Hello,

We sell gel electrophoresis equipment to protein laboratories and need a cooling core for a vertical slab cell. It hangs upright in a buffer tank, holds two gels, carries both electrodes and keeps the gels cool. We expect to sell 2,000 a year. It is a premium product: reliability comes before price.

Our glass stays as it is. Plates are 200 mm wide and 4 mm thick, 200 and 223 mm high, with 1 mm of gel between. They come clamped, at 1.2 kg a set. The clamps measure 230 mm over their outer sides and reach 21.2 mm from the short plate's inner face. Each has a 10.8 mm slot near the top and, 105 mm lower, a lug 3 mm thick. The glass closes the upper buffer chamber, which should take under 450 ml.

Users fit the gels with the core lying on a bench, so the first hangs underneath while the second goes on. Closing one should take under 100 N with both hands, and each catch should release under 35 N from one thumb.

Supplies give up to 1000 V DC and 80 W. Lifting the lid must cut the current, and a lid turned round must not connect. IEC 61010-1 applies. Tank and lid will be drawn round your core; the lid has two 4 mm sockets, 19 mm deep.

Circulators deliver 20:80 glycol and water at up to 0.8 bar through hoses of 8 mm bore. Users want to see trapped air. Some laboratories fill the core cold and close it: after 20 minutes at 80 W the coolant should be no more than 15 K warmer.

Limits are 430 x 130 x 310 mm with connections but without hoses, and 1.3 kg dry. It meets Tris-glycine SDS buffer and mild detergent daily, at 2 to 50 °C. Seals must lift out for cleaning, and the fine electrode wire must survive pipetting beside it.

We mould, machine, form sheet, join and assemble, and buy castings, rubber, springs and standard parts from the usual suppliers.

Regards

---

**What the bench and the buffer ask**

The governing cases are 0.8 bar inside a large flat box, 1000 V between two buffers, and a core lying face down over one gel while the other is latched. Full, with both gels, it weighs about 5.5 kg (1.15 core, 2 coolant, 2.4 glass).

**One cold panel between two gels**

1. *The panel goes in the middle, with a gel on each face.* The alternative is a panel outside each gel. For the same coolant, each would need a 31 mm room and two 3 mm walls. Set between the clamps, two panels and two pairs of plates take 2 x (37 + 9) = 92 mm of the permitted 130, so this would fit. But it needs two sealed boxes, four ports and still a frame between the gels for the seals, and each panel must be moved aside before its gel can be changed.

2. *The core is clear polysulfone.* Aluminium would cool better, but it would stand in both buffers, and pinholes in its coating would make it an electrode. Polysulfone insulates, shows air, and bears standing stress in warm detergent. The price is heat flow: 40 W through 3 mm and 170 x 192 mm costs 40 x 0.003 / (0.26 x 0.0326) = 14 K.

3. *The ears set the depth.* They stand 58 mm from the mid-plane and the clamps reach 57 mm, so the lower gel clears the bench by 1 mm.

**A flat box at 0.8 bar**

4. *Two halves are welded at the rim and along three baffles.* The pressure parts them with 0.08 x 170 x 192 = 2.6 kN. Screws round the rim would leave the panel free to bulge by several millimetres, and the glass is only 1.8 mm away. With baffles the free span is about 41 mm: 0.08 x 41² / (2 x 3²) = 7 MPa, and about 0.1 mm of bulge. The middle baffle's weld, 1.6 mm wide at its rib, carries 0.08 x 43 / 1.6 = 2.2 MPa. A web ties the trough's floor to that baffle, where the weld stress is higher, an estimated 3 to 6 MPa.

5. *The baffles also make four passes.* Coolant turns through 12 mm gaps at alternate ends. A 4 mm square hole at the top of each outer baffle lets air out.

**Hinging, sealing and latching glass**

6. *Four acetal pins take the clamps' slots.* Each is 10.4 mm across, for the 10.8 mm slot. The gasket's rebound is an estimated 200 N a pin. About 8 mm from the bore's mouth it gives 200 x 8 / 110 = 15 MPa. The pins screw in from outside, so a coin changes them.

7. *A silicone U gasket seals each face.* The glass squeezes its bead by 0.7 mm. Raised ends, 4 mm higher, fill the step from the short plate to the spacers. The bead lies 14.5 mm from the pins and the hooks 105 mm, so a bead force of 160 N reaches the hooks as only 22 N.

8. *Separate sprung arms latch the clamps.* A hook moulded on the rail, 3 mm thick and 29 mm long, would strain 1.5 x 3 x 3 / 29² = 1.6 percent at every use, in detergent, and a broken one would scrap the core. Instead, two glass-filled PBT arms share a housing and one spring. The spring gives 75 N at 13 mm, or 980 N mm. The hook's 10 degree undercut cuts the opening lever from 9 to 3.8 mm, so the spring alone holds about 255 N. The arms reach 40 mm past their pivots. A thumb that pushes straight in on their ribs then has a lever of 35 mm and needs 980 / 35 = 28 N, and 1240 / 41 = 30 N at the end of the swing. Arms of 25 mm would take nearly 50 N.

9. *The core rests on the arms' crests, close behind the pivots.* Opening an arm from the bench takes 980 / 10.5 = 93 N. Latching the upper gel puts about 55 N on each. The thumb ribs stay 1 mm clear of the bench.

**1000 V beside two buffers**

10. *Both electrodes are 0.254 mm platinum, about 0.2 g each.* The cathode runs midway between the gels, the anode below the plates. Their leads are platinum too, so no other metal carries current into the buffer.

11. *A slotted casing covers the cathode.* Its fingers hold the wire at 17 mm pitch or closer, and slots 2.6 mm wide let gas out.

12. *Plugs on the core are the switch.* They stand 205 mm apart, and lifting the lid parts them. Two partitions with a dry room between them separate each plug from the coolant. Only the cathode's shroud opens toward the trough. A tab beside the red plug keys the lid. It stands 25 mm above the shrouds. A turned lid that tips over it lies 25 x 218 / 233 = 23.4 mm high at that plug, so its socket, which takes 19 mm of plug, stays 4 mm clear. With a tab of 7.5 mm the sockets would overlap the plugs by 11.5 mm. The tab is 4 mm thick, since a knock on its tip has a long lever.

**Making 2,000 a year**

- Core halves: injection moulded, with 1 degree of draft and side cores behind the ears. One half is the other turned over, so one mould serves, with inserts for the lid's key and the cathode lead's tunnel. Every wall ends in a 0.6 mm weld rib between flash traps.
- Gasket: compression moulded, parted off its sealing faces.
- Casing halves, latch housings, arms, caps and polarity buttons: injection moulded.
- Locating pins: turned from acetal rod, then slotted. Coolant ports: turned from stainless hexagon bar.
- Pivots: headed from stainless wire. Springs: coiled. Electrodes: cut from drawn wire and wound on posts.
- Bought: 4 mm plugs with spring cages, solder tags, screws, square nuts, washers and O-rings.

**Building it**

1. Drill and tap the halves, hot-plate weld them and anneal.
2. Screw in the ports with O-rings; leak-test at 2.4 bar.
3. Wind the anode on its posts. Wind the cathode in one casing half, close the casing and snap it into the trough.
4. Solder the leads to their tags, lay them in and weld them to the electrodes.
5. Drop in the square nuts, screw in the plugs and cement the buttons.
6. Build each latch: arms, pivots, then spring. Screw it to its rail.
7. Fit pins, caps and gaskets.
8. Test for leaks, continuity and insulation at 3 kV.

**Against the brief**

- Two clamped sets on the given slots and lugs: met, with 10.4 mm pins in the 10.8 mm slots and hooks 105 mm lower. A set pushed fully home while tilted by 8 degrees presses the gasket's raised ends in by about 2 mm, which may distort them; to be tested, and their edges reshaped if it does.
- Lower gel stays latched on the bench: 93 N against 55 N by calculation, with only 1 mm under its clamps; to be tested.
- Size: met, 385 x 116 x 293 mm over caps and tab.
- Hanging in the tank: not shown. The faces that bear the 5.5 kg have to be settled and worked out with the tank.
- Dry mass: met, 1.15 kg.
- Upper buffer: met. 163 x 82 x 29 mm, less ledges and casing, is about 340 ml.
- Closed-core warming: 1.9 litres take about 7.6 kJ/K, so 96 kJ gives 12.6 K. Met by calculation, to be tested. The gel runs warmer still, by the 14 K across the wall and more across buffer and glass.
- Visible air: met, since both halves are clear.
- 0.8 bar: to be tested on every core.
- Closing force: estimated at 83 N for two hooks before the glass's weight helps; to be tested.
- Release force: under 35 N is not yet shown. It is 18 to 23 N along the arm's swing and 28 to 30 N if the thumb pushes straight in on the middle rib, but 31 to 33 N on the inner one, before friction and the spring's tolerance. Those must be added, and the spring or the ribs' place changed if the sum passes 35 N.
- Lid sockets and hoses: met, with 31 mm of clear plug and 9 mm barbs.
- Lifting the lid cuts the current: met, as the plugs leave their sockets after 19 mm.
- A lid turned round must not connect: met by calculation. It cannot seat, and if it tips over the tab, one socket stays 4 mm clear of its plug.
- 1000 V and IEC 61010-1: to be tested. Creepage from upper buffer to the red terminal is an estimated 27 mm, but 15 mm if the gap under the casing's wing is wet. Before release, both must be checked against the standard's table; if 15 mm is too short, that gap needs a seal or a longer path.
- Seals that lift out: the gaskets are held only by their fit in the groove, so no tool is needed; the pull is to be tested.
- Wire beside pipettes: to be tested; a very thin tip still passes the slots, which must be narrowed if it can harm the wire.
- Buffer, detergent and 2 to 50 °C: to be tested. Ketones and aromatic solvents attack the core and must be barred in the instructions.

design.py (build123d, millimetres) builds the pieces and their assembly, and ends with product, the parts list, where each made piece names the folder of its shop programs. Its other words: bodies: what moves as one, the first standing still; joins: how the copies of a body hold; joints: a tree, each at 0 in the pose drawn; after: joints that move first; holds_by: the pair that keeps a setting, or hand, or load; loose: taken away before the rest moves; lifted: off the floor for this move; flexible: thin and springy; stops: copies that meet at the end of a range; followers: pushed along until they touch; springs: their two ends; order: each copy with the way it comes from, and how far; show: about six seconds of the product at work; set: formed after fitting; comes_out: pulls right out; along: threaded on before the wire is fixed; prop: only held or worked on; part_of: the larger machine; in_place: wound, tied or threaded where it sits; yearly: how many are made in a year; spec: the ratings, loads, sizes and flows of such a product; turn: leaves its place by turning; harnesses: wires and cables with their ends, holds and runs, cut to length. Part 1 of 2:

FILE: design.py
"""Cooling core of a vertical slab gel electrophoresis cell, lying on one face with its top end toward -y."""
from functools import cache
from math import cos, radians, sin, tan

from build123d import *


# Core half. Heights count from the seam, and outlines are given there.
WELD_MELT, TRAP_W, TRAP_Z = 0.6, 0.5, 1.5  # weld rib and flash traps; the halves are drawn as welded
WALL, DRAFT, RIB_DRAFT = 3, 1, 0.6
SLOPE = tan(radians(DRAFT))
FLANGE_Z, FLANGE_OUT = 3, 2
PANEL_X, PANEL_Z, PANEL_END, FOOT_END = 88, 34, 253.5, 265
TROUGH_X, TROUGH_FLOOR, LEDGE_Y, LEDGE_Z = 81.5, 55.5, 42, 28.5
BAFFLE_X, BAFFLE_T, BAFFLE_GAP = 43, 2.6, 12
TIE_T, TIE_Z, GUSSET_Z = 1.8, 9, 3  # a web ties the trough's floor to the middle baffle; web and gussets end short of the weld
BLEED = 4  # square hole at the top of each outer baffle, which lets the air out of the upright core
NECK_Y, NECK_END, NECK_Z, NECK_CORNER = 19.5, 57, 28, 46
NECK_WALL, WET_Y = 31, 45.2  # two partitions with a dry room between them part the plug from the coolant
POST_X, POST_END, POST_Z = 94.5, 48, 38
RAIL_X, RAIL_END, RAIL_Z = 117, 145, 25
RAIL_WALL = 76  # the coolant crosses from rail to panel ahead of this partition
EAR_X, EAR_OUT, EAR_Y, EAR_END, EAR_Z = 120, 157, -1.5, 35, 58
PIN_Y, PIN_Z, PIN_BOSS_D, PIN_BOSS_END = 39, 48.5, 14.6, 153.5
THREAD_BOSS_D, THREAD_BOSS_X = 17.2, 138.5
PORT_Y, PORT_Z, PORT_X, PORT_BOSS_D, DUCT_END = 50, 9.5, 169, 14, 158
PLUG_X, SHROUD_D, SHROUD_BORE, SHROUD_Y = 102.5, 25.6, 20.6, -3
NUT_Y, NUT_SLOT, NUT_PLAY = NECK_Y + 3.2, 6, 0.15
KEY_X, KEY_W, KEY_T, KEY_Y = 116, 9.5, 4, -28  # 25 above the shrouds, so that a turned lid can't connect
BUTTON_Z, BUTTON_D, BUTTON_H, BUTTON_STEM = 20.3, 13.5, 3, 5
GUIDE_X, GUIDE_GAP, GUIDE_Y = 98.2, 2.6, 16
WELL_X, WELL_Y, WELL_W = 108, 136.5, 10.4
GATE_Y, GATE_RING, GATE_SPOT, MARK_DEPTH = 103, 25, 12.7, 0.3
EJECTORS = [(10, 72), (33, 72), (76, 72), (54, 113), (76, 113), (17, 181), (64, 230)]

# Gasket
SEAT_Z, BAR_Y, BAR_END, BAR_Z, TAIL_X, TAIL_Y = 31, 45, 55.5, 36.5, 78, 32.5
PAD_X, PAD_W, PAD_FOOT, PAD_Y, PAD_END, PAD_Z = 88, 11, 6, 23, 49.5, 40.5
BEAD_D, BEAD_H, BEAD_Y = 3.4, 1, 53.5  # the bead that seals on the short plate, 4 below its edge
GASKET_GRIP, NIB_PITCH = 0.3, 35  # the feet of the raised ends and five pairs of nibs are oversize in the groove

# Electrodes and casing
WIRE_D, WIRE_PITCH, WIRE_TAIL, ANCHOR_D = 0.254, 0.3, 4, 3
COIL_R = (ANCHOR_D + WIRE_D) / 2
CATHODE_X, CATHODE_Y, CATHODE_Z, CATHODE_TURNS, LUG_Z = 73, 38.5, 0.15, 2.25, 1.1
ANODE_X, ANODE_Y, ANODE_Z, ANODE_TURNS = 77, 259, 4.2, 3
GROOVE_W, GROOVE_DEPTH, GUTTER_Z, LEAD_HOLE = 1.2, 1.6, 5.5, 4  # they grip the anode's lead, whose sleeve is 1.3 across
GROOVE_X, GUTTER_X = POST_X + GROOVE_W / 2 + 0.1, PANEL_X + GROOVE_W / 2
CASING_X, CASING_Y, CASING_END, CASING_Z, CASING_WALL = 89, 16.2, 25.5, 9.4, 3
FINGER_PITCH, FINGER_T, FINGER_END, FINGER_TIP, VENT_Z, NOTCH_X = 17, 3.4, 41, 2.7, 1.3, 86.5
FINGERS = [-79.5, *(FINGER_PITCH * i for i in range(-4, 5)), 79.5]
TUNNEL_Y, TUNNEL_Z = 17.3, 1.8  # the cathode's lead runs along the seam from shroud to casing
PLAIN_SIDE, KEYED_SIDE = -1, 1  # the cathode's side of each half; the keyed one is turned over
PEGS, PEG_Y, PEG_D, PEG_SEAT, PEG_L, PEG_BOSS = (FINGER_PITCH, 4 * FINGER_PITCH), 22.5, 2, 2.15, 3.5, 4.6
CATCH_Y, CATCH_DEPTH, SNAP_T, BARB = 38, 1, 1.8, 0.7  # the end fingers snap behind a step in the trough's walls
KEEPER_X, KEEPER_Y, KEEPER_Z = 79.5, 21.5, CASING_Z + 0.15  # lugs on those walls keep the casing's halves together

# Latch. The housing counts from the rail's end, the arm from its pivot.
LATCH_X, HOUSING_IN, HOUSING_OUT, HOUSING_TOP, HOUSING_Z, BRACKET_Z = 120, -8, 12.5, 16.5, 20.5, 18.5
HOUSING_FRONT, HOUSING_L, HOUSING_BACK_Z, HOUSING_EDGE, CHEEK_X = 0.8, 28, 16, 0.8, 8
ARM_W, ARM_NOSE, ARM_STEM, ARM_BACK, ARM_CREST, ARM_TIP, HOOK_Z = 8.5, -9, -4.75, 3.5, 10.5, 40, 29
HOOK_UNDERCUT, RIB_DROP = 10, 1  # degrees; the thumb ribs lie below the crest
ARM_RIM, ARM_WEB, ARM_PLAY, ARM_SWING, ARM_HEEL, SLOT_Y = 2.2, 4, 0.25, 9, 10, 4
PIVOT_Y, PIVOT_Z, PIVOT_D, PIVOT_L, PIVOT_HEAD_D, PIVOT_HEAD = 8, 13, 4, 16, 6.5, 1.5
PIVOT_SEAT, PIVOT_MOUTH, PIVOT_BORE, PIVOT_CHAMFER, KNURL_L = 3.9, 4.7, 4.2, 0.4, 3
BRACKET_T, SCREW_Z, SCREW_L, SCREW_HOLE = 4, 12, 12, 3.4
SPRING_ARM, SPRING_SEAT, SPRING_D, SPRING_WIRE, SPRING_FREE = 13, 0.5, 10, 1.6, 32
SPRING_L = 2 * (PIVOT_Z - SPRING_SEAT)

# Turned pieces
PIN_BORE, PIN_TAP_DRILL, PIN_D, PIN_NOSE = 10.5, 10.8, 10.4, 10
PIN_THREAD, PIN_PITCH, PIN_THREAD_L, PIN_RELIEF, PIN_TAPPED = 12, 1.25, 11.5, 2, 14
PIN_HEAD_D, PIN_HEAD, PIN_SLOT, PIN_SLOT_DEPTH = 13.5, 4, 2.4, 2.8  # the slot takes any coin up to 2.3 thick
PIN_X = EAR_X + (PIN_Z - PIN_BORE / 2) * SLOPE
PIN_L = round(PIN_BOSS_END - PIN_X + PIN_NOSE, 1)
PORT_THREAD, PORT_PITCH, PORT_CORE, PORT_RELIEF, PORT_BORE = 8, 1, 6.5, 2.8, 4.5
PORT_STUD = 19  # two diameters engage in the plastic
PORT_TAPPED = PORT_STUD + 1
PORT_AF, PORT_HEX, COLLAR_D, COLLAR_END = 11.112, 5, 10.5, 9.5
BARB_D, BARB_ROOT, BARB_PITCH, PORT_END = 9, 7.6, 4, 20.5  # for hose of 8 mm bore
RING_CORD, GLAND_D, GLAND_MOUTH = 1.8, 9.3, 10.2
CAP_D, CAP_BORE, CAP_L = 11.2, 8.7, 14

# Bought pieces
PLUG_AF, PLUG_HEX, PLUG_END = 8, 4, 35
PLUG_D, PLUG_NECK, PLUG_BEAD = 3.9, 2.9, 3.3  # 4 mm plug, for sockets 19 deep
CAGE_D, CAGE_L, CAGE_T, CAGE_LEAVES = 4.4, 12.5, 0.25, 8
CAGE_END = PLUG_END - PLUG_BEAD
STUD_D, STUD_PITCH, STUD_L, STUD_HOLE = 4, 0.7, 10, 4.5
TAG_T, TAG_RING, TAG_W, TAG_EYE, TAG_TURN = 0.3, 7, 3.2, 8.2, 23  # the anode's tag points at the shroud's slot
WASHER_M3, WASHER_M4, WAVE_M4 = 0.5, 0.8, 0.5
NUT_M3, NUT_M4 = (5.5, 1.8), (7, 2.2)  # DIN 562 square nuts: width and height
WELL_FLOOR = SCREW_Z - NUT_M3[0] / 2 - NUT_PLAY

# Ware that mates with the core: a clamped sandwich for 20 cm gels, and the strip of the lid that carries its sockets
GLASS_W, GLASS_T, SHORT_PLATE, LONG_PLATE, GEL_T, SPACER_W, SQUEEZE = 200, 4, 200, 223, 1, 20, 0.7
GLASS_Z, GLASS_END = BAR_Z - SQUEEZE, PAD_END + SHORT_PLATE
CLAMP_IN, CLAMP_OUT, CLAMP_Z, CLAMP_TOP = 95.5, 115, 31, 57
CHANNEL_ANGLE, CHANNEL_PLAY, SANDWICH_SWING, SANDWICH_SLIDE = 10, 0.4, 8, 100
CLAMP_LUG_L, CLAMP_LUG_T, CLAMP_LUG_CHAMFER, HOOK_CATCH = 8, 3, 1.5, 3
CLAMP_LUG_Y, CLAMP_LUG_Z = RAIL_END + PIVOT_Y + ARM_NOSE, PIVOT_Z + HOOK_Z
SOCKET_BORE, SOCKET_DEPTH, SOCKET_D, SOCKET_L, SOCKET_LEAD = 4, 19, 6, 22, 0.5  # 4 mm socket
LID_X, LID_Z, LID_BOSS_D, LID_PRESS, LID_LIFT = 130, 13, 12, 13, 25


def rect(x0, y0, x1, y1):
    return [(x0, y0), (x1, y0), (x1, y1), (x0, y1)]


def block(outline, top, corner=0, edge=0, base=0, draft=DRAFT):
    """A drafted prism over an outline, with rounded corners and top edge."""
    with BuildPart() as part:
        with BuildSketch(Plane.XY.offset(base)) as plan:
            Polygon(*outline, align=None)
            if corner:
                fillet(plan.vertices(), corner)
        extrude(amount=top - base, taper=draft)
        if edge:
            fillet(part.edges().group_by(Axis.Z)[-1], edge)
    return part.part


def funnel(lower, upper, base, top):
    """A loft between two outlines."""
    with BuildPart() as part:
        for outline, z in ((lower, base), (upper, top)):
            with BuildSketch(Plane.XY.offset(z)):
                Polygon(*outline, align=None)
        loft(ruled=True)
    return part.part


def rod(start, way, d, length, draft=0):
    """A cylinder, or a cone that narrows by its draft."""
    with BuildPart() as part:
        with BuildSketch(Plane(start, z_dir=way)):
            Circle(d / 2)
        extrude(amount=length, taper=draft)
    return part.part


def turned(profile):
    """A solid of revolution about z from (diameter, z) points."""
    with BuildPart() as part:
        with BuildSketch(Plane.XZ):
            Polygon(*[(d / 2, z) for d, z in profile], align=None)
        revolve(axis=Axis.Z)
    return part.part


def seat_outline():
    """The groove that takes the gasket's flat back."""
    inner, outer = PAD_X - PAD_FOOT / 2, PAD_X + PAD_FOOT / 2
    right = [(TAIL_X, BAR_Y), (TAIL_X, TAIL_Y), (inner, TAIL_Y), (inner, PAD_Y), (outer, PAD_Y), (outer, BAR_END)]
    return right + [(-x, y) for x, y in reversed(right)]


def nut_outline(side):
    """The slot that keeps a plug's square nut from turning."""
    w = NUT_M4[0] / 2 + NUT_PLAY
    return rect(side * PLUG_X - w, NUT_Y, side * PLUG_X + w, NUT_Y + NUT_M4[1] + 2 * NUT_PLAY)


@cache
def half_outside():
    """The outer form of a core half, before it is hollowed."""
    with BuildPart() as half:
        # Neck, gasket post, rail and foot
        add(block([(TROUGH_X, NECK_Y), (EAR_X + 1, NECK_Y), (EAR_X + 1, NECK_CORNER), (RAIL_X - 3, NECK_END), (TROUGH_X, NECK_END)], NECK_Z, 1.8, 1))
        add(block(rect(TROUGH_X, NECK_Y, POST_X, POST_END), POST_Z, 1.8))
        add(block(rect(TROUGH_X, LEDGE_Y, POST_X, BAR_END + WALL), PANEL_Z, 1.8))
        add(block(rect(TAIL_X - 0.5, TAIL_Y - 0.5, PAD_X, BAR_END), SEAT_Z))
        add(block(rect(TROUGH_X + 1, NECK_CORNER + 4, RAIL_X, RAIL_END), RAIL_Z, 2.5, 1.5))
        add(block(rect(PANEL_X - 3.4, PANEL_END - 8, PANEL_X, FOOT_END), PANEL_Z))
        add(block(rect(KEEPER_X, KEEPER_Y, TROUGH_X + 1, CASING_END), KEEPER_Z + WALL, base=KEEPER_Z))
        # Ear, with a fin and a boss for the locating pin
        add(block([(EAR_X, EAR_Y), (EAR_OUT, EAR_Y), (EAR_OUT, EAR_END - 0.5), (EAR_X, EAR_END)], EAR_Z, 3.2, 2))
        with BuildSketch(Plane((EAR_X, 0, 0), x_dir=(0, 1, 0), z_dir=(1, 0, -SLOPE))):
            Polygon((NECK_WALL - 3, -1), (NECK_CORNER + 1.5, -1), (NECK_CORNER + 0.5, PIN_Z), (NECK_WALL - 3, PIN_Z), align=None)
            with Locations((PIN_Y, PIN_Z)):
                Circle(EAR_Z - PIN_Z - 0.1)
        extrude(amount=WALL)
        slim, stout = (rod((EAR_X + 2, PIN_Y, PIN_Z), (1, 0, 0), d, PIN_BOSS_END - EAR_X - 2, RIB_DRAFT) for d in (PIN_BOSS_D, THREAD_BOSS_D))
        add([slim, stout - block(rect(EAR_X, NECK_Y, THREAD_BOSS_X, NECK_END), EAR_Z, base=PIN_Z, draft=-DRAFT)])
        add(block(rect(THREAD_BOSS_X + 0.2, PIN_Y - 3.2, PIN_BOSS_END - 0.2, PIN_Y), EAR_Z - 0.1, 1.2, 0.8, base=PIN_Z + 1))
        # Coolant duct, tied to the ear by a web
        with BuildSketch(Plane.YZ.offset(RAIL_X - 5)):
            with Locations((PORT_Y, 0)):
                SlotCenterToCenter(2 * PORT_Z, PORT_BOSS_D + 1.6, rotation=90)
        extrude(amount=DUCT_END - RAIL_X + 5, taper=RIB_DRAFT)
        with BuildSketch(Plane.YZ.offset(EAR_X + 1)):
            Polygon(*rect(EAR_END - 3, -FLANGE_Z, PORT_Y, FLANGE_Z), align=None)
        extrude(amount=EAR_OUT - EAR_X - 4, taper=RIB_DRAFT)
        # Seam flange
        front, shroud_in = EAR_Y - 1.2, PLUG_X - SHROUD_D / 2
        add(block([(shroud_in + 0.5, front), (EAR_OUT + 0.7, front), (EAR_OUT + 0.7, EAR_Y + WALL), (EAR_X + 2, EAR_Y + WALL),
                   (EAR_X + 2, NECK_Y + 2), (NOTCH_X + 0.3, NECK_Y + 2), (NOTCH_X + 0.3, CASING_Y - 2)], FLANGE_Z))
        add(block(rect(TROUGH_X + 2, PORT_Y, RAIL_X + FLANGE_OUT, RAIL_END - 3), FLANGE_Z))
        # Plug shroud
        add(rod((PLUG_X, SHROUD_Y - 1, 0), (0, 1, 0), SHROUD_D, NECK_Y - SHROUD_Y + 3) & block(rect(0, SHROUD_Y, EAR_OUT, NECK_END), NECK_Z))
        split(bisect_by=Plane.XY)
        # Shaft for the plug's nut, with room behind it for the stud; well, with a recess in which a latch nut stands on its edge
        add(funnel(rect(PLUG_X - 3.8, NUT_Y - 0.1, PLUG_X + 3.8, NECK_WALL - 1.3), rect(PLUG_X - 5, NECK_Y + 2.8, PLUG_X + 5, NECK_WALL), NUT_SLOT, NECK_Z), mode=Mode.SUBTRACT)
        for w, y in ((STUD_HOLE / 2, NUT_Y + NUT_M4[1] + NUT_PLAY), (3.6, NECK_WALL - 3.8)):
            add(block(rect(PLUG_X - w, y, PLUG_X + w, NECK_WALL - 1.5), NUT_SLOT, draft=-RIB_DRAFT), mode=Mode.SUBTRACT)
        w, nut = WELL_W / 2, NUT_M3[0] / 2 + NUT_PLAY
        add(block(rect(WELL_X - w, WELL_Y - w, WELL_X + w, WELL_Y + w), RAIL_Z, base=WELL_FLOOR + 1, draft=-RIB_DRAFT), mode=Mode.SUBTRACT)
        add(block(rect(WELL_X - nut, WELL_Y + w - NUT_M3[1] - 0.5, WELL_X + nut, WELL_Y + w), WELL_FLOOR + 1, base=WELL_FLOOR, draft=0), mode=Mode.SUBTRACT)
        # Post round which the anode's end is wound, under a bead
        add(block(rect(ANODE_X - 1.9, PANEL_END - 2, ANODE_X + 1.9, ANODE_Y + 1), FLANGE_Z))
        with Locations((ANODE_X, ANODE_Y - COIL_R, FLANGE_Z)):
            add(turned([(0, 0), (ANCHOR_D, 0), (ANCHOR_D, 2.6), (ANCHOR_D + 0.4, 3.2), (ANCHOR_D - 0.6, 4.6), (0, 4.6)]))
        mirror(about=Plane.YZ)
        # Panel with its flange, its gate ring and the gasket's groove
        add(block(rect(-PANEL_X, LEDGE_Y, PANEL_X, PANEL_END), PANEL_Z, 2.5, 1))
        add(block(rect(-PANEL_X - FLANGE_OUT, NECK_END, PANEL_X + FLANGE_OUT, PANEL_END + FLANGE_OUT), FLANGE_Z, 2))
        for x in (-BAFFLE_X, 0, BAFFLE_X):  # ribs with open notches carry and guard the anode
            add(block(rect(x - 1.1, PANEL_END - 2, x + 1.1, FOOT_END - 2), 8))
            add(block(rect(x - 2, ANODE_Y - 0.5, x + 2, ANODE_Y + 0.5), 9, base=ANODE_Z - 0.2, draft=-2), mode=Mode.SUBTRACT)
        add(block(seat_outline(), POST_Z + 1, base=SEAT_Z, draft=-RIB_DRAFT), mode=Mode.SUBTRACT)
        add(rod((0, GATE_Y, PANEL_Z - MARK_DEPTH), (0, 0, 1), GATE_RING, 1), mode=Mode.SUBTRACT)
        # Right side only: the plug's nut drops through this slot onto the floor in the other half
        add(block(nut_outline(1), NUT_SLOT, draft=-RIB_DRAFT), mode=Mode.SUBTRACT)
        # Left side only: the port's boss, and two ribs that guide a lead out of a slot in the shroud
        add(rod((-DUCT_END + 1, PORT_Y, PORT_Z), (-1, 0, 0), PORT_BOSS_D, PORT_X - DUCT_END + 1, RIB_DRAFT))
        add(block(rect(-GUIDE_X - GUIDE_GAP / 2, GUIDE_Y + 0.5, -GUIDE_X + GUIDE_GAP / 2, NECK_Y + 0.3), SHROUD_D / 2 + 1, base=6, draft=-DRAFT), mode=Mode.SUBTRACT)
        for x in (-GUIDE_X - GUIDE_GAP / 2 - 1.2, -GUIDE_X + GUIDE_GAP / 2 + 1.2):
            add(block(rect(x - 1.2, GUIDE_Y, x + 1.2, NECK_Y + 2), NECK_Z - 0.5, base=4, draft=RIB_DRAFT))
        # The anode's lead is pressed into grooves over neck and rail, and into a gutter along the panel
        for start, end, top in ((NECK_Y, NECK_END, NECK_Z), (NECK_END, RAIL_END, RAIL_Z)):
            add(block(rect(-GROOVE_X - GROOVE_W / 2, start, -GROOVE_X + GROOVE_W / 2, end), top, base=top - GROOVE_DEPTH, draft=0), mode=Mode.SUBTRACT)
        lip = PANEL_X + GROOVE_W
        for inner, top in ((PANEL_X, FLANGE_Z), (lip - 0.05, GUTTER_Z)):
            add(block(rect(-lip - 2, RAIL_END - 1, -inner, PANEL_END + FLANGE_OUT), top))
        add(block(rect(-GROOVE_X - 4, RAIL_END - 1, -GROOVE_X - 1.5, RAIL_END + 5), RAIL_Z - 0.5))  # a fin guards it where it leaves the rail
    return half.part


@cache
def half_rooms():
    """All that is hollow in a core half and open toward the seam."""
    neck_in, front, rail_in, floor = TROUGH_X + WALL, NECK_Y + WALL, RAIL_X - WALL, TROUGH_FLOOR + WALL
    wet_in, post_in, far = neck_in + CATCH_DEPTH, POST_X - WALL, PANEL_END - WALL
    well_x, well_y = WELL_X - WELL_W / 2 - 2.5, WELL_Y - WELL_W / 2 - WALL
    with BuildPart() as rooms:
        # Dry rooms of neck, rail and ear
        add(block(rect(neck_in, front, PLUG_X - 7, NECK_WALL), NECK_Z - WALL))
        add(block(rect(neck_in, front, post_in, NECK_WALL), SEAT_Z - WALL))
        add(block(rect(PLUG_X + 7, front, EAR_X + 0.3, NECK_WALL), NECK_Z - WALL))
        add(block(rect(wet_in, NECK_WALL + 2.5, EAR_X + 0.3, WET_Y - WALL), NECK_Z - WALL))
        add(block(rect(wet_in, NECK_WALL + 2.5, post_in, WET_Y - WALL), SEAT_Z - WALL))
        add(block([(PANEL_X + 0.5, RAIL_WALL + 2.5), (rail_in, RAIL_WALL + 2.5), (rail_in, well_y), (well_x, well_y), (well_x, RAIL_END - WALL), (PANEL_X + 0.5, RAIL_END - WALL)], RAIL_Z - WALL, 1.5, 0.8))
        add(block(rect(well_x - 4, well_y - 4, rail_in - 0.2, RAIL_END - WALL - 0.2), WELL_FLOOR + 1 - WALL))
        add(block(rect(EAR_X + WALL, EAR_Y + WALL, EAR_OUT + 5, EAR_END - WALL - 0.8), EAR_Z - WALL, 2, 0.8))
        # Coolant way from the duct through neck and rail; its roof is thicker, for the lead's groove
        add(block(rect(RAIL_X - 10, WET_Y, DUCT_END - WALL, 2 * PORT_Y - WET_Y), PORT_Z + 4.5, 0, 4))
        add(block([(wet_in, WET_Y), (RAIL_X, WET_Y), (rail_in - 2, NECK_END - WALL), (wet_in, NECK_END - WALL)], NECK_Z - WALL - 1))
        add(block(rect(wet_in, WET_Y, post_in, BAR_END), SEAT_Z - WALL))
        add(block([(wet_in, PORT_Y), (rail_in, PORT_Y), (rail_in, RAIL_WALL), (TAIL_X, RAIL_WALL), (TAIL_X, floor), (wet_in, floor)], RAIL_Z - WALL - 1))
        # Shroud, with a stop that keeps the tag from turning and the hole for the plug's stud
        add(rod((PLUG_X, SHROUD_Y - 2, 0), (0, 1, 0), SHROUD_BORE, NECK_END) & block(rect(0, SHROUD_Y - 1, EAR_OUT, NECK_Y), NECK_Z))
        add(block(rect(GUIDE_X - 6.5, TUNNEL_Y, GUIDE_X - 1.6, NECK_Y + 1), SHROUD_D / 2, base=TUNNEL_Z + 0.4, draft=-DRAFT), mode=Mode.SUBTRACT)
        add(rod((PLUG_X, NECK_Y - 1, 0), (0, 1, 0), STUD_HOLE, 4.5))
        # Trough, with a step for the casing's barb and room under its keeper
        add(block(rect(KEEPER_X - 1, KEEPER_Y - 1, TROUGH_X, CASING_END + 1), KEEPER_Z, draft=-DRAFT))
        add(block(rect(-2, TAIL_Y - 1, TROUGH_X + 0.1, TROUGH_FLOOR), LEDGE_Z))
        add(block(rect(0, CATCH_Y, TROUGH_X + CATCH_DEPTH, TROUGH_FLOOR), LEDGE_Z))
        split(bisect_by=Plane.XY)
        mirror(about=Plane.YZ)
        # Left side only: the duct is filled round the port's thread, the plug's nut has a floor, and the anode's tag a second stop
        add(block(rect(-DUCT_END, PORT_Y - 6, PORT_TAPPED - PORT_X, PORT_Y + 6), 2 * PORT_Z, base=PORT_Z - PORT_THREAD / 2 - WALL, draft=-DRAFT), mode=Mode.SUBTRACT)
        add(block(nut_outline(-1), NUT_M4[0] / 2 + NUT_PLAY, draft=RIB_DRAFT))
        add(block(rect(-PLUG_X - 1.3, TUNNEL_Y, -PLUG_X + 0.5, NECK_Y + 1), SHROUD_D / 2, base=6.6, draft=-DRAFT), mode=Mode.SUBTRACT)
        # Panel with three baffles, and three gussets under the gasket's ledge
        add(block(rect(-PANEL_X + WALL, floor, PANEL_X - WALL, far), PANEL_Z - WALL, 2, 1))
        for x in (-BAFFLE_X, 0, BAFFLE_X):
            start, end = (floor - 1, far - BAFFLE_GAP) if x else (floor + BAFFLE_GAP, far + 1)
            add(block(rect(x - BAFFLE_T / 2, start, x + BAFFLE_T / 2, end), PANEL_Z, draft=-RIB_DRAFT), mode=Mode.SUBTRACT)
            add(funnel(rect(x - 0.9, TROUGH_FLOOR - 0.5, x + 0.9, TROUGH_FLOOR + 1), rect(x - 1.3, LEDGE_Y + 1, x + 1.3, TROUGH_FLOOR + 1), GUSSET_Z, LEDGE_Z), mode=Mode.SUBTRACT)
        add(block(rect(-TIE_T / 2, floor - 1, TIE_T / 2, floor + BAFFLE_GAP + 1), PANEL_Z, base=TIE_Z, draft=-RIB_DRAFT), mode=Mode.SUBTRACT)
        for x in (-BAFFLE_X, BAFFLE_X):
            add(block(rect(x - BAFFLE_T, floor, x + BAFFLE_T, floor + BLEED), BLEED / 2))
        # Ejector marks
        with Locations(*[(side * x, y, PANEL_Z - WALL) for x, y in EJECTORS for side in (1, -1)]):
            Cylinder(4.5, 2 * MARK_DEPTH)
    return rooms.part


def side_cores():
    """The cored bores of the pin bosses, with room for the pins' heads, and of the port."""
    ends = [((side * PIN_BOSS_END, PIN_Y, PIN_Z), side) for side in (1, -1)]
    return [*(rod(at, (-side, 0, 0), PIN_BORE - 0.5, PIN_BOSS_END - EAR_X, RIB_DRAFT) + rod(at, (side, 0, 0), PIN_HEAD_D + 0.5, 40, -DRAFT) for at, side in ends),
            rod((-PORT_X, PORT_Y, PORT_Z), (1, 0, 0), PORT_CORE, PORT_TAPPED + 3, RIB_DRAFT)]


def lid_key():
    """A tab beside the red plug, so that the lid goes on one way only."""
    return block(rect(-KEY_X - KEY_W, KEY_Y, -KEY_X, EAR_Y + WALL - 0.5), TRAP_Z + KEY_T, 1.5, base=TRAP_Z)


def lead_tunnel(cathode_side):
    # Only the cathode's shroud opens toward the trough, so that no upper buffer runs to the anode's plug
    tunnel = block(rect(NOTCH_X - 1, TUNNEL_Y, PLUG_X, NECK_Y), TUNNEL_Z)
    return tunnel if cathode_side > 0 else tunnel.mirror(Plane.YZ)


@cache
def half_moulding(cathode_side):
    with BuildPart() as half:
        add(half_outside())
        add([half_rooms(), lead_tunnel(cathode_side), *side_cores()], mode=Mode.SUBTRACT)
    return half.part


def weld_rib(cathode_side):
    """As moulded, every wall ends in a rib that stands past the seam. A hot plate melts it down, and the flash fills the traps on both its sides."""
    with BuildPart() as rib:
        with BuildSketch(Plane.XY.offset(-WELD_MELT)):
            add(half_moulding(cathode_side).faces().filter_by(Plane.XY).group_by(Axis.Z)[0])
            offset(amount=-TRAP_W)
        extrude(amount=WELD_MELT + TRAP_Z)
    return rib.part


def unwelded(half, cathode_side):
    return split(half, Plane.XY.offset(TRAP_Z)) + weld_rib(cathode_side)


@cache
def drilled_half(cathode_side):
    port = (-PORT_X, PORT_Y, PORT_Z), (1, 0, 0)
    with BuildPart() as half:
        add(half_moulding(cathode_side))
        for side in (1, -1):
            for d, depth in ((PIN_BORE, PIN_BOSS_END - EAR_X), (PIN_TAP_DRILL, PIN_TAPPED + 2), (PIN_THREAD, PIN_TAPPED)):
                add(rod((side * PIN_BOSS_END, PIN_Y, PIN_Z), (-side, 0, 0), d, depth), mode=Mode.SUBTRACT)
            add(rod((side * WELL_X, RAIL_END, SCREW_Z), (0, -1, 0), SCREW_HOLE, 5), mode=Mode.SUBTRACT)
        add([rod(*port, PORT_THREAD, PORT_TAPPED + 2), rod(*port, GLAND_D, PORT_RELIEF), rod(*port, GLAND_MOUTH, 1, 45)], mode=Mode.SUBTRACT)
        add(rod((PLUG_X, NECK_Y, BUTTON_Z), (0, 1, 0), BUTTON_STEM, 4), mode=Mode.SUBTRACT)
        add(rod((-PANEL_X, ANODE_Y, GUTTER_Z - 1), (1, 0, 0), LEAD_HOLE, 4), mode=Mode.SUBTRACT)
        add(rod((0, GATE_Y, PANEL_Z - 2 * MARK_DEPTH), (0, 0, 1), GATE_SPOT, 1), mode=Mode.SUBTRACT)  # where the sprue is milled off
    return half.part


def make_core_half():
    return drilled_half(PLAIN_SIDE)


def make_keyed_half():
    with BuildPart() as half:
        add([drilled_half(KEYED_SIDE), lid_key()])
    return half.part


def make_gasket():
    """A flat-backed U of 40 Shore A whose raised ends fill the step from the short plate up to the spacers. The latched glass squeezes bead and ends by 0.7."""
    with BuildPart() as gasket:
        with BuildSketch(Plane.XY.offset(SEAT_Z)):
            Polygon(*seat_outline(), align=None)
        extrude(amount=BAR_Z - BEAD_H - SEAT_Z)
        fillet(gasket.edges().group_by(Axis.Z)[-1], 0.8)
        inner, outer = PAD_X - PAD_FOOT / 2, PAD_X + PAD_FOOT / 2
        for x in range(-2 * NIB_PITCH, 3 * NIB_PITCH, NIB_PITCH):
            add(block(rect(x - 1.5, BAR_Y - GASKET_GRIP, x + 1.5, BAR_END + GASKET_GRIP), PANEL_Z, 1, base=SEAT_Z, draft=0))
        with BuildLine(Plane.XY.offset(BAR_Z - BEAD_D / 2)) as bead:  # it turns up to both notches
            FilletPolyline((-PAD_X, PAD_END - 1), (-PAD_X, BEAD_Y), (PAD_X, BEAD_Y), (PAD_X, PAD_END - 1), radius=3)
        with BuildSketch(Plane(bead.line @ 0, z_dir=bead.line % 0)):
            Circle(BEAD_D / 2)
        sweep(path=bead.line)
        with BuildPart() as pad:
            add(block(rect(inner - GASKET_GRIP, PAD_Y, outer + GASKET_GRIP, TAIL_Y), POST_Z, base=SEAT_Z, draft=0))
            add(block(rect(PAD_X - PAD_W / 2, TAIL_Y, outer, PAD_END), POST_Z, base=SEAT_Z, draft=0))
            add(block(rect(PAD_X - PAD_W / 2, PAD_Y - 1, PAD_X + PAD_W / 2, BAR_END), PAD_Z, 0, 1.5, base=POST_Z, draft=0))
            split(bisect_by=Plane.XZ.offset(-PAD_END))  # a sharp notch seals round the short plate's edge
            add(block(rect(PAD_X - 1, NECK_Y - 2, PAD_X + 1, PAD_END - 6), PAD_Z + 1, 0.9, base=PAD_Z - 1.2, draft=-25), mode=Mode.SUBTRACT)
            mirror(about=Plane.YZ)
    return gasket.part


def casing_rooms():
    """The bays between the casing's fingers, behind its two wings, and the notches and sockets along its seam."""
    with BuildPart() as rooms:
        for a, b in zip(FINGERS[5:], FINGERS[6:]):
            a, b = a + FINGER_T / 2, b - FINGER_T / 2
            add(block(rect(a, NECK_Y - 0.1, b, FINGER_END + 2), CASING_Z - CASING_WALL, 1.2, 0.7))
            add(block(rect(a, CASING_Y - 1, b, NECK_Y + 1), VENT_Z))
        add(block(rect(NOTCH_X, CASING_Y - 1, CASING_X + 2.5, NECK_Y + 1), FLANGE_Z + 0.2))
        add(block(rect(-1, CATHODE_Y - 0.5, FINGERS[-2] + 2, CATHODE_Y + 0.5), 0.35))
        add(block(rect(FINGERS[-1] - FINGER_T, TUNNEL_Y, CASING_X, NECK_Y + 0.5), VENT_Z))
        # The end finger is thinned to a snap arm; the next one carries a lug and a post for the cathode's end
        add(block(rect(FINGERS[-1] - 4, CASING_END, FINGERS[-1] + FINGER_T / 2 - SNAP_T, FINGER_END + 2), CASING_Z - CASING_WALL, 1.2))
        add(cathode_lug(), mode=Mode.SUBTRACT)
        for x in PEGS:
            add(rod((x, PEG_Y, 0), (0, 0, 1), PEG_BOSS, CASING_Z, -DRAFT), mode=Mode.SUBTRACT)
        mirror(about=Plane.YZ)
        for x in PEGS:
            add(rod((-x, PEG_Y, 0), (0, 0, 1), PEG_SEAT, PEG_L + 0.5))
    return rooms.part


def cathode_lug():
    y = CATHODE_Y - COIL_R
    return block(rect(FINGERS[-2], y - 2.2, CATHODE_X + 2.2, y + 2.2), FINGER_TIP - 0.1, base=LUG_Z) + rod((CATHODE_X, y, 0), (0, 0, 1), ANCHOR_D, LUG_Z)


def casing_pegs():
    with BuildPart() as pegs:
        with Locations(*[(x, PEG_Y, 0) for x in PEGS]):
            add(turned([(0, 0), (PEG_D, 0), (PEG_D, 0.5 - PEG_L), (PEG_D - 0.5, -PEG_L), (0, -PEG_L)]))
    return pegs.part


def make_casing_half():
    end = FINGERS[-1] + FINGER_T / 2
    tip, catch = TROUGH_X + BARB, CATCH_Y + 0.1
    with BuildPart() as casing:
        add(block(rect(-end, CASING_Y, end, FINGER_END), CASING_Z))
        with BuildSketch(Plane.YZ):
            Polygon((CASING_END, CASING_Z), (CASING_END + 0.2, CASING_Z - CASING_WALL - 0.5), (FINGER_END - 3, FINGER_TIP), (FINGER_END, FINGER_TIP), (FINGER_END, CASING_Z), align=None)
        extrude(amount=CASING_X, both=True, mode=Mode.SUBTRACT)
        add(block(rect(-CASING_X, CASING_Y, CASING_X, NECK_Y - 0.1), CASING_Z))
        barb = block([(end - 1, catch), (tip, catch), (tip, catch + 0.7), (end, FINGER_END), (end - 1, FINGER_END)], FINGER_TIP)
        add([barb, barb.mirror(Plane.YZ), casing_pegs()])
        add(casing_rooms(), mode=Mode.SUBTRACT)
    return casing.part


def electrode_end(half_span, turns):
    """Where the right end of an electrode leaves its post, and which way."""
    angle = radians(360 * turns)
    return Vector(half_span + COIL_R * sin(angle), COIL_R * (cos(angle) - 1), WIRE_PITCH * turns), Vector(cos(angle), -sin(angle), 0)


def make_electrode(half_span, turns):
    """Platinum wire, drawn taut and wound round a post at each end."""
    with BuildPart() as wire:
        with BuildLine() as path:
            Line((0, 0, 0), (half_span, 0, 0))
            add(Helix(WIRE_PITCH, WIRE_PITCH * turns, COIL_R, lefthand=True, mode=Mode.PRIVATE).rotate(Axis.Z, 90).moved(Location((half_span, -COIL_R, 0))))
            end, way = electrode_end(half_span, turns)
            Line(end, end + way * WIRE_TAIL)
        with BuildSketch(Plane.YZ):
            Circle(WIRE_D / 2)
        sweep(path=path.line, is_frenet=False)
        mirror(about=Plane.YZ)
    return wire.part


def make_cathode():
    return make_electrode(CATHODE_X, CATHODE_TURNS)


def make_anode():
    return make_electrode(ANODE_X, ANODE_TURNS)


def housing_pocket():
    # The outer cheek is cored from the side
    front, top, back, low = HOUSING_FRONT + 2.5, HOUSING_Z - 2.8, HOUSING_L - 2.5, HOUSING_BACK_Z - 1.8
    with BuildPart() as pocket:
        with BuildSketch(Plane.YZ.offset(HOUSING_OUT)):
            Polygon((-top, front), (top, front), (top, HOUSING_TOP), (low, back), (-low, back), (-top, HOUSING_TOP), align=None)
        extrude(amount=CHEEK_X - HOUSING_OUT, taper=DRAFT)
    return pocket.part


def housing_moulding():
    """It stands on the rail's end with z toward the core's foot, and is open there, so that the spring can be rinsed and changed."""
    slot, screw_x = ARM_W / 2 + ARM_PLAY, WELL_X - LATCH_X
    with BuildPart() as housing:
        add(block(rect(HOUSING_IN, -HOUSING_Z, HOUSING_OUT, HOUSING_Z), HOUSING_L, 1.5, base=HOUSING_FRONT))
        fillet(housing.edges().group_by(Axis.Z)[0], HOUSING_EDGE)
        add(block(rect(screw_x - 6, -BRACKET_Z + 0.5, HOUSING_IN + 2, BRACKET_Z - 0.5), BRACKET_T, 1.5, base=HOUSING_FRONT))
        add(block(rect(-slot, -HOUSING_Z - 1, slot, HOUSING_Z + 1), HOUSING_L, base=SLOT_Y, draft=-DRAFT), mode=Mode.SUBTRACT)
        add(block(rect(-SPRING_D / 2 - 0.4, -HOUSING_Z - 1, SPRING_D / 2 + 0.4, HOUSING_Z + 1), HOUSING_L, base=PIVOT_Y + SPRING_ARM - SPRING_D / 2 - 1.5, draft=-DRAFT), mode=Mode.SUBTRACT)
        for up in (1, -1):
            with BuildSketch(Plane.YZ):
                Polygon((up * HOUSING_Z, HOUSING_TOP), (up * HOUSING_BACK_Z, HOUSING_L), (up * HOUSING_Z, HOUSING_L), align=None)
            extrude(amount=HOUSING_OUT, both=True, mode=Mode.SUBTRACT)
            # Two pads follow the draft of the rail's end, either side of the weld's flash
            with BuildSketch(Plane.YZ.offset(screw_x - 5.5)):
                Polygon(*[(up * y, z) for y, z in ((3, 1), (3, -3 * SLOPE), (BRACKET_Z - 1, (1 - BRACKET_Z) * SLOPE), (BRACKET_Z - 1, 1))], align=None)
            extrude(amount=12, dir=(1, 0, 0))
            add(rod((screw_x, up * SCREW_Z, -1), (0, 0, 1), SCREW_HOLE, BRACKET_T + 1), mode=Mode.SUBTRACT)
        add(housing_pocket(), mode=Mode.SUBTRACT)
    return housing.part


def make_latch_housing():
    with BuildPart() as housing:
        add(housing_moulding())
        for y in (PIVOT_Z, -PIVOT_Z):
            seat = (CHEEK_X, y, PIVOT_Y), (-1, 0, 0)
            add([rod(*seat, PIVOT_SEAT, CHEEK_X - HOUSING_IN), rod(*seat, PIVOT_MOUTH, 1, 45)], mode=Mode.SUBTRACT)
    return housing.part


def make_latch_arm():
    """A clamp's lug rides down the ramp and under the undercut hook. The stem rests on the housing's front wall; the heel meets that wall when the hook is open.
    Face down, the core stands on the crest, close behind the pivot, and the thumb ribs clear the bench."""
    stem, back, nose, crest, tip, top = ARM_STEM, ARM_BACK, ARM_NOSE, ARM_CREST, ARM_TIP, EAR_Z - PIVOT_Z
    pad, wall, swing = top - RIB_DROP - 0.8, SLOT_Y - PIVOT_Y, radians(ARM_SWING)
    throat = HOOK_Z + (stem - 0.75 - nose) * tan(radians(HOOK_UNDERCUT))
    heel, tail = (wall + ARM_HEEL * sin(swing)) / cos(swing), SPRING_ARM + SPRING_D / 2
    hook = [(tip, top - 8), (tip, pad), (crest + 2.5, pad), (crest, top), (crest - 1, top), (stem + 0.25, top - 3.5), (nose, HOOK_Z + 1), (nose, HOOK_Z),
            (stem - 0.75, throat), (stem, throat - 1.5), (stem, 12)]
    foot = [(wall, HOUSING_Z - PIVOT_Z - 0.3), (wall + 0.2, 0), (heel, -ARM_HEEL), (1.8, -ARM_HEEL), (4, -2.5), (7, -SPRING_SEAT), (tail, -SPRING_SEAT), (tail, 2.5), (back + 2, 6), (back, 8)]
    outline = [*hook, *foot, (back, top - 12), (back + 3, top - 9)]
    with BuildPart() as arm:
        add(Plane.YZ * block(outline, ARM_W / 2))
        with BuildSketch(Plane.YZ):  # thumb ribs
            with Locations(*[(tip - 1.2 - 3.8 * i, pad - 0.2) for i in range(3)]):
                Circle(1)
        extrude(amount=ARM_W / 2 - 0.3, taper=DRAFT)
        with BuildSketch(Plane.YZ.offset(ARM_W / 2)):  # cored flank, round a hub at the pivot
            Polygon(*outline, align=None)
            offset(amount=-ARM_RIM)
            Circle(PIVOT_BORE / 2 + ARM_RIM, mode=Mode.SUBTRACT)
        extrude(amount=(ARM_WEB - ARM_W) / 2, mode=Mode.SUBTRACT)
        mirror(about=Plane.YZ)
        add(block(rect(-2.9, SPRING_ARM - 1.5, 2.9, SPRING_ARM + 1.5), 2.5, draft=8).mirror(Plane.XY))  # spigot for the spring
        add(rod((-ARM_W / 2, 0, 0), (1, 0, 0), PIVOT_BORE, ARM_W), mode=Mode.SUBTRACT)
    return arm.part


def pivot_profile():
    """From the tip to the head, which stops it on the cheek. The shank is knurled under the head; the knurl is drawn plain."""
    head = PIVOT_L + PIVOT_HEAD
    return [(0, 0), (PIVOT_D - 2 * PIVOT_CHAMFER, 0), (PIVOT_D, 2 * PIVOT_CHAMFER), (PIVOT_D, PIVOT_L), (PIVOT_HEAD_D, PIVOT_L), (PIVOT_HEAD_D, head - 0.4), (PIVOT_HEAD_D - 0.8, head), (0, head)]


def make_pivot_pin():
    return turned(pivot_profile())


def make_latch_spring():
    bore = SPRING_D - 2 * SPRING_WIRE
    return turned([(bore, 0), (SPRING_D, 0), (SPRING_D, SPRING_L), (bore, SPRING_L)])


def make_locating_pin():
    """A screw that goes in from outside the ear. Its head seats on z = 0; one plain diameter is both journal and nose."""
    start = PIN_THREAD_L - (PIN_THREAD - PIN_D) / 2
    with BuildPart() as pin:
        add(turned([(0, -PIN_HEAD), (PIN_HEAD_D, -PIN_HEAD), (PIN_HEAD_D, 0), (PIN_D, 0), (PIN_D, PIN_RELIEF), (PIN_THREAD, PIN_RELIEF), (PIN_THREAD, start),
                    (PIN_D, PIN_THREAD_L), (PIN_D, PIN_L), (0, PIN_L)]))
        fillet(pin.edges().sort_by(Axis.Z)[-1], 1)
        with Locations((0, 0, -PIN_HEAD)):
            Box(PIN_HEAD_D, PIN_SLOT, 2 * PIN_SLOT_DEPTH, mode=Mode.SUBTRACT)
    return pin.part


def barb_profile():
    """From the port's mouth down to its hexagon."""
    rise = (BARB_D - BARB_ROOT) / 2
    barbs = [point for z in (PORT_END, PORT_END - BARB_PITCH) for point in ((BARB_ROOT, z), (BARB_D, z - BARB_PITCH + rise + 0.4), (BARB_D, z - BARB_PITCH + rise))]
    return [*barbs, (BARB_ROOT, PORT_END - 2 * BARB_PITCH), (BARB_ROOT, COLLAR_END), (COLLAR_D - 0.8, COLLAR_END), (COLLAR_D, COLLAR_END - 0.4), (COLLAR_D, PORT_HEX), (PORT_AF, PORT_HEX), (PORT_AF + 2, PORT_HEX - 0.6)]


def make_coolant_port():
    with BuildPart() as port:
        add(turned([(PORT_BORE, PORT_END), *barb_profile(), (PORT_AF + 2, 0), (PORT_CORE, 0), (PORT_CORE, -PORT_RELIEF), (PORT_THREAD, -PORT_RELIEF),
                    (PORT_THREAD, 0.75 - PORT_STUD), (PORT_CORE, -PORT_STUD), (PORT_BORE, -PORT_STUD)]))
        with BuildSketch():
            RegularPolygon(PORT_AF / 2, 6, major_radius=False)
        extrude(amount=PORT_END, both=True, mode=Mode.INTERSECT)
    return port.part


def cap_form(inset):
    with BuildPart() as form:
        add(rod((0, 0, 0), (0, 0, 1), CAP_D - 2 * inset, CAP_L - inset, RIB_DRAFT))
        fillet(form.edges().sort_by(Axis.Z)[-1], 4.5 - inset)
    return form.part


def make_port_cap():
    with BuildPart() as cap:
        add(cap_form(0))
        add(cap_form((CAP_D - CAP_BORE) / 2), mode=Mode.SUBTRACT)
    return cap.part


def make_plug_cage():
    """The plug's bulged spring leaves, captive round its neck."""
    start, end, foot = CAGE_END - CAGE_L, CAGE_END, PLUG_NECK / 2
    with BuildPart() as cage:
        with BuildSketch(Plane.XZ):
            with BuildLine():
                inner, outer = (ThreePointArc((foot + t, start), (CAGE_D / 2 - CAGE_T + t, end - CAGE_L / 2), (foot + t, end)) for t in (0, CAGE_T))
                for at in (0, 1):
                    Line(inner @ at, outer @ at)
            make_face()
        revolve(axis=Axis.Z)
        with Locations((0, 0, end - CAGE_L / 2)), PolarLocations(CAGE_D / 2, CAGE_LEAVES):
            Box(CAGE_D / 2, 0.3, CAGE_L - 1.5, mode=Mode.SUBTRACT)
    return cage.part


def make_banana_plug():
    """Stud, hexagon, shank, a neck for the cage, and a bead at the tip."""
    start, end = CAGE_END - CAGE_L, CAGE_END
    with BuildPart() as plug:
        add(turned([(0, -STUD_L), (STUD_D - 1, -STUD_L), (STUD_D, 0.5 - STUD_L), (STUD_D, 0), (PLUG_D, 0), (PLUG_D, start), (PLUG_NECK, start), (PLUG_NECK, end + 1), (0, end + 1)]))
        with Locations((0, 0, PLUG_END - PLUG_D / 2)):
            Sphere(PLUG_D / 2)
        with BuildSketch():
            RegularPolygon(PLUG_AF / 2, 6, major_radius=False)
        extrude(amount=PLUG_HEX)
    return plug.part


def make_solder_tag():
    with BuildPart() as tag:
        with BuildSketch():
            Circle(TAG_RING / 2)
            with Locations((TAG_EYE / 2, 0)):
                SlotCenterToCenter(TAG_EYE, TAG_W)
            Circle(2.15, mode=Mode.SUBTRACT)
            with Locations((TAG_EYE, 0)):
                Circle(0.7, mode=Mode.SUBTRACT)
        extrude(amount=TAG_T)
    return tag.part


def make_button():
    with BuildPart() as button:
        add(rod((0, 0, 0), (0, 0, 1), BUTTON_D, BUTTON_H, DRAFT))
        fillet(button.edges().sort_by(Axis.Z)[-1], 1.2)
        add(rod((0, 0, 0), (0, 0, -1), BUTTON_STEM - 0.2, 2.5))
        add(rod((0, 0, -2.5), (0, 0, 1), 2.4, 3, DRAFT), mode=Mode.SUBTRACT)
    return button.part


def make_washer(bore, d, t):
    return turned([(bore, 0), (d, 0), (d, t), (bore, t)])


def make_square_nut(d, width, height):
    with BuildPart() as nut:
        with BuildSketch():
            Rectangle(width, width)
            Circle(d / 2, mode=Mode.SUBTRACT)
        extrude(amount=height)
    return nut.part


def make_latch_screw():
    return turned([(0, -SCREW_L), (3, -SCREW_L), (3, 0), (5.6, 0), (5.6, 1.1), (3.2, 2.4), (0, 2.4)])


def make_o_ring():
    return Torus((PORT_CORE + RING_CORD) / 2, RING_CORD / 2)


def make_gel_sandwich():
    # Short plate, gel, spacers, long plate and two clamps lie as when latched. They are one piece, without the clamps' screws
    edge, top, gel = GLASS_W / 2, GLASS_END - LONG_PLATE, GLASS_Z + GLASS_T
    with BuildPart() as sandwich:
        add(block(rect(CLAMP_IN, top, CLAMP_OUT, GLASS_END), CLAMP_TOP, 2, base=CLAMP_Z, draft=0))
        with BuildSketch(Plane.YZ.offset(CLAMP_OUT)):  # the angled channel takes the locating pin
            with Locations(Location((PIN_Y, PIN_Z), CHANNEL_ANGLE) * Location((-PIN_D, CHANNEL_PLAY / 2))):
                SlotCenterToCenter(2 * PIN_D, PIN_D + CHANNEL_PLAY)
        extrude(amount=PIN_X - PIN_NOSE - CHANNEL_PLAY - CLAMP_OUT, mode=Mode.SUBTRACT)
        with BuildSketch(Plane.YZ.offset(CLAMP_OUT)) as lug:  # the lug follows the hook's undercut
            with Locations(Location((CLAMP_LUG_Y, CLAMP_LUG_Z), HOOK_UNDERCUT)):
                Polygon(*rect(HOOK_CATCH - CLAMP_LUG_L, -CLAMP_LUG_T, HOOK_CATCH, 0), align=None)
            chamfer(lug.vertices().sort_by(Axis.X)[-1], CLAMP_LUG_CHAMFER)
        extrude(amount=LATCH_X + ARM_W / 2 - CLAMP_OUT)
        add(block(rect(edge - SPACER_W, top, edge, GLASS_END), gel + GEL_T, base=gel, draft=0))
        mirror(about=Plane.YZ)
        add(block(rect(-edge, PAD_END, edge, GLASS_END), gel + GEL_T, base=GLASS_Z, draft=0))
        add(block(rect(-edge, top, edge, GLASS_END), gel + GEL_T + GLASS_T, base=gel + GEL_T, draft=0))
    return sandwich.part


def make_lid_socket():
    """Its mouth lies on z = 0."""
    floor = SOCKET_DEPTH + 1
    return turned([(SOCKET_BORE + 2 * SOCKET_LEAD, 0), (SOCKET_D, 0), (SOCKET_D, SOCKET_L), (0, SOCKET_L), (0, floor), (SOCKET_BORE, floor), (SOCKET_BORE, SOCKET_LEAD)])

def make_lid_strip():
    # It seats on the shrouds, with a boss round each socket and a window for the key. The rest of the lid and its leads are left off
    with BuildPart() as lid:
        add(block(rect(-LID_X, SHROUD_Y - WALL, LID_X, SHROUD_Y), LID_Z, base=-LID_Z, draft=0))
        add(block(rect(KEY_X - 1, KEY_Y, KEY_X + KEY_W + 1, 0), 0, base=-2 * TRAP_Z - KEY_T, draft=0), mode=Mode.SUBTRACT)
        for x in (PLUG_X, -PLUG_X):
            mouth = (x, SOCKET_Y, 0), (0, -1, 0)
            add(rod(*mouth, LID_BOSS_D, SOCKET_L + WALL))
            add(rod(*mouth, SOCKET_D, SOCKET_L), mode=Mode.SUBTRACT)
    return lid.part


# Places. The lower half is the upper one turned over about y.
SEAM = EAR_Z
UPPER, LOWER = Location((0, 0, SEAM)), Location((0, 0, SEAM), (0, 180, 0))
HALVES, HALF = (UPPER, LOWER), {1: "Core half-1", 2: "Keyed core half-1"}
TAG_Y = NECK_Y - 0.1 - WASHER_M4
PLUG_Y = TAG_Y - TAG_T - WAVE_M4
SOCKET_Y = PLUG_Y - PLUG_END + SOCKET_DEPTH
PORT_AT = Location((-PORT_X, PORT_Y, PORT_Z), (0, -90, 0))
# Arms, pins and screws in turn: upper right, upper left, lower right, lower left.
CORNERS = [(1, 1), (-1, 1), (1, -1), (-1, -1)]
TWO, FOUR = (1, 2), (1, 2, 3, 4)
PIVOTS = [(side * LATCH_X, RAIL_END + PIVOT_Y, SEAM + up * PIVOT_Z) for side, up in CORNERS]
PIN_TURNS = 360 * PIN_THREAD_L / PIN_PITCH
GASKET_LIFT = 30
LID = ["Lid strip-1", "Lid socket-1", "Lid socket-2"]
SANDWICH_AT = UPPER * Location((0, PIN_Y, PIN_Z), (SANDWICH_SWING, 0, 0)) * Location((0, -PIN_Y, -PIN_Z))
THUMB_AT = (SANDWICH_AT * Location(((CLAMP_IN + CLAMP_OUT) / 2, CLAMP_LUG_Y, CLAMP_TOP))).position
OFF_PINS = [0, cos(radians(SANDWICH_SWING + CHANNEL_ANGLE)), sin(radians(SANDWICH_SWING + CHANNEL_ANGLE))]
LEAD = "AWG30 platinum PTFE clear"
TAG_X, TAG_Z = PLUG_X - (TAG_EYE + 1.2) * sin(radians(TAG_TURN)), (TAG_EYE + 1.2) * cos(radians(TAG_TURN))
NECK_LEAD, RAIL_LEAD, GUTTER_LEAD = (SEAM - floor - GROOVE_W / 2 for floor in (NECK_Z - GROOVE_DEPTH, RAIL_Z - GROOVE_DEPTH, FLANGE_Z))
CATHODE_END = [-CATHODE_X - COIL_R, CATHODE_Y - COIL_R - WIRE_TAIL, SEAM - CATHODE_Z - CATHODE_TURNS * WIRE_PITCH]
ANODE_END = [ANODE_X + WIRE_TAIL, ANODE_Y, SEAM - ANODE_Z - ANODE_TURNS * WIRE_PITCH]
HALF_THREADS = [*[{"male": False, "d": PIN_THREAD, "pitch": PIN_PITCH, "from": [side * PIN_BOSS_END, PIN_Y, PIN_Z], "to": [side * (PIN_BOSS_END - PIN_TAPPED), PIN_Y, PIN_Z]} for side in (1, -1)],
                {"male": False, "d": PORT_THREAD, "pitch": PORT_PITCH, "from": [PORT_RELIEF - PORT_X, PORT_Y, PORT_Z], "to": [PORT_TAPPED - PORT_X, PORT_Y, PORT_Z]}]

product = {
    "name": "Cooling core of a vertical slab gel electrophoresis cell",
    "yearly": 2000,
    "part_of": "vertical slab gel electrophoresis cell",
    "pieces": {
        # The halves take their last shape on each other, when their weld ribs are melted down.
        "Core half": {"folder": "core_half", "material": "PSU", "finish": "#e0aa28 clear", "set": True, "threads": HALF_THREADS},
        "Keyed core half": {"folder": "keyed_half", "material": "PSU", "finish": "#e0aa28 clear", "set": True, "threads": HALF_THREADS},
        "Gasket": {"folder": "gasket", "material": "silicone", "finish": "white plastic"},
        "Casing half": {"folder": "casing_half", "material": "PC", "finish": "black plastic"},
        "Cathode wire": {"folder": "cathode", "material": "platinum", "finish": "steel"},
        "Anode wire": {"folder": "anode", "material": "platinum", "finish": "steel"},
        "Latch housing": {"folder": "latch_housing", "material": "acetal (POM)", "finish": "black plastic"},
        "Latch arm": {"folder": "latch_arm", "material": "PBT-GF30", "finish": "black plastic"},
        "Pivot pin": {"folder": "pivot_pin", "material": "stainless steel 316", "finish": "stainless steel"},
        "Latch spring": {"folder": "latch_spring", "material": "stainless steel 316", "finish": "stainless steel"},
        "Locating pin": {"folder": "locating_pin", "material": "acetal (POM)", "finish": "white plastic",
                         "threads": [{"male": True, "d": PIN_THREAD, "pitch": PIN_PITCH, "from": [0, 0, PIN_RELIEF], "to": [0, 0, PIN_THREAD_L]}]},
        "Coolant port": {"folder": "coolant_port", "material": "stainless steel 316", "finish": "stainless steel",
                         "threads": [{"male": True, "d": PORT_THREAD, "pitch": PORT_PITCH, "from": [0, 0, -PORT_RELIEF], "to": [0, 0, -PORT_STUD]}]},
        "Port cap": {"folder": "port_cap", "material": "TPE", "finish": "black rubber"},
        "Red button": {"folder": "button", "material": "ABS", "finish": "#c8141c plastic"},
        "Black button": {"folder": "button", "material": "ABS", "finish": "black plastic"},
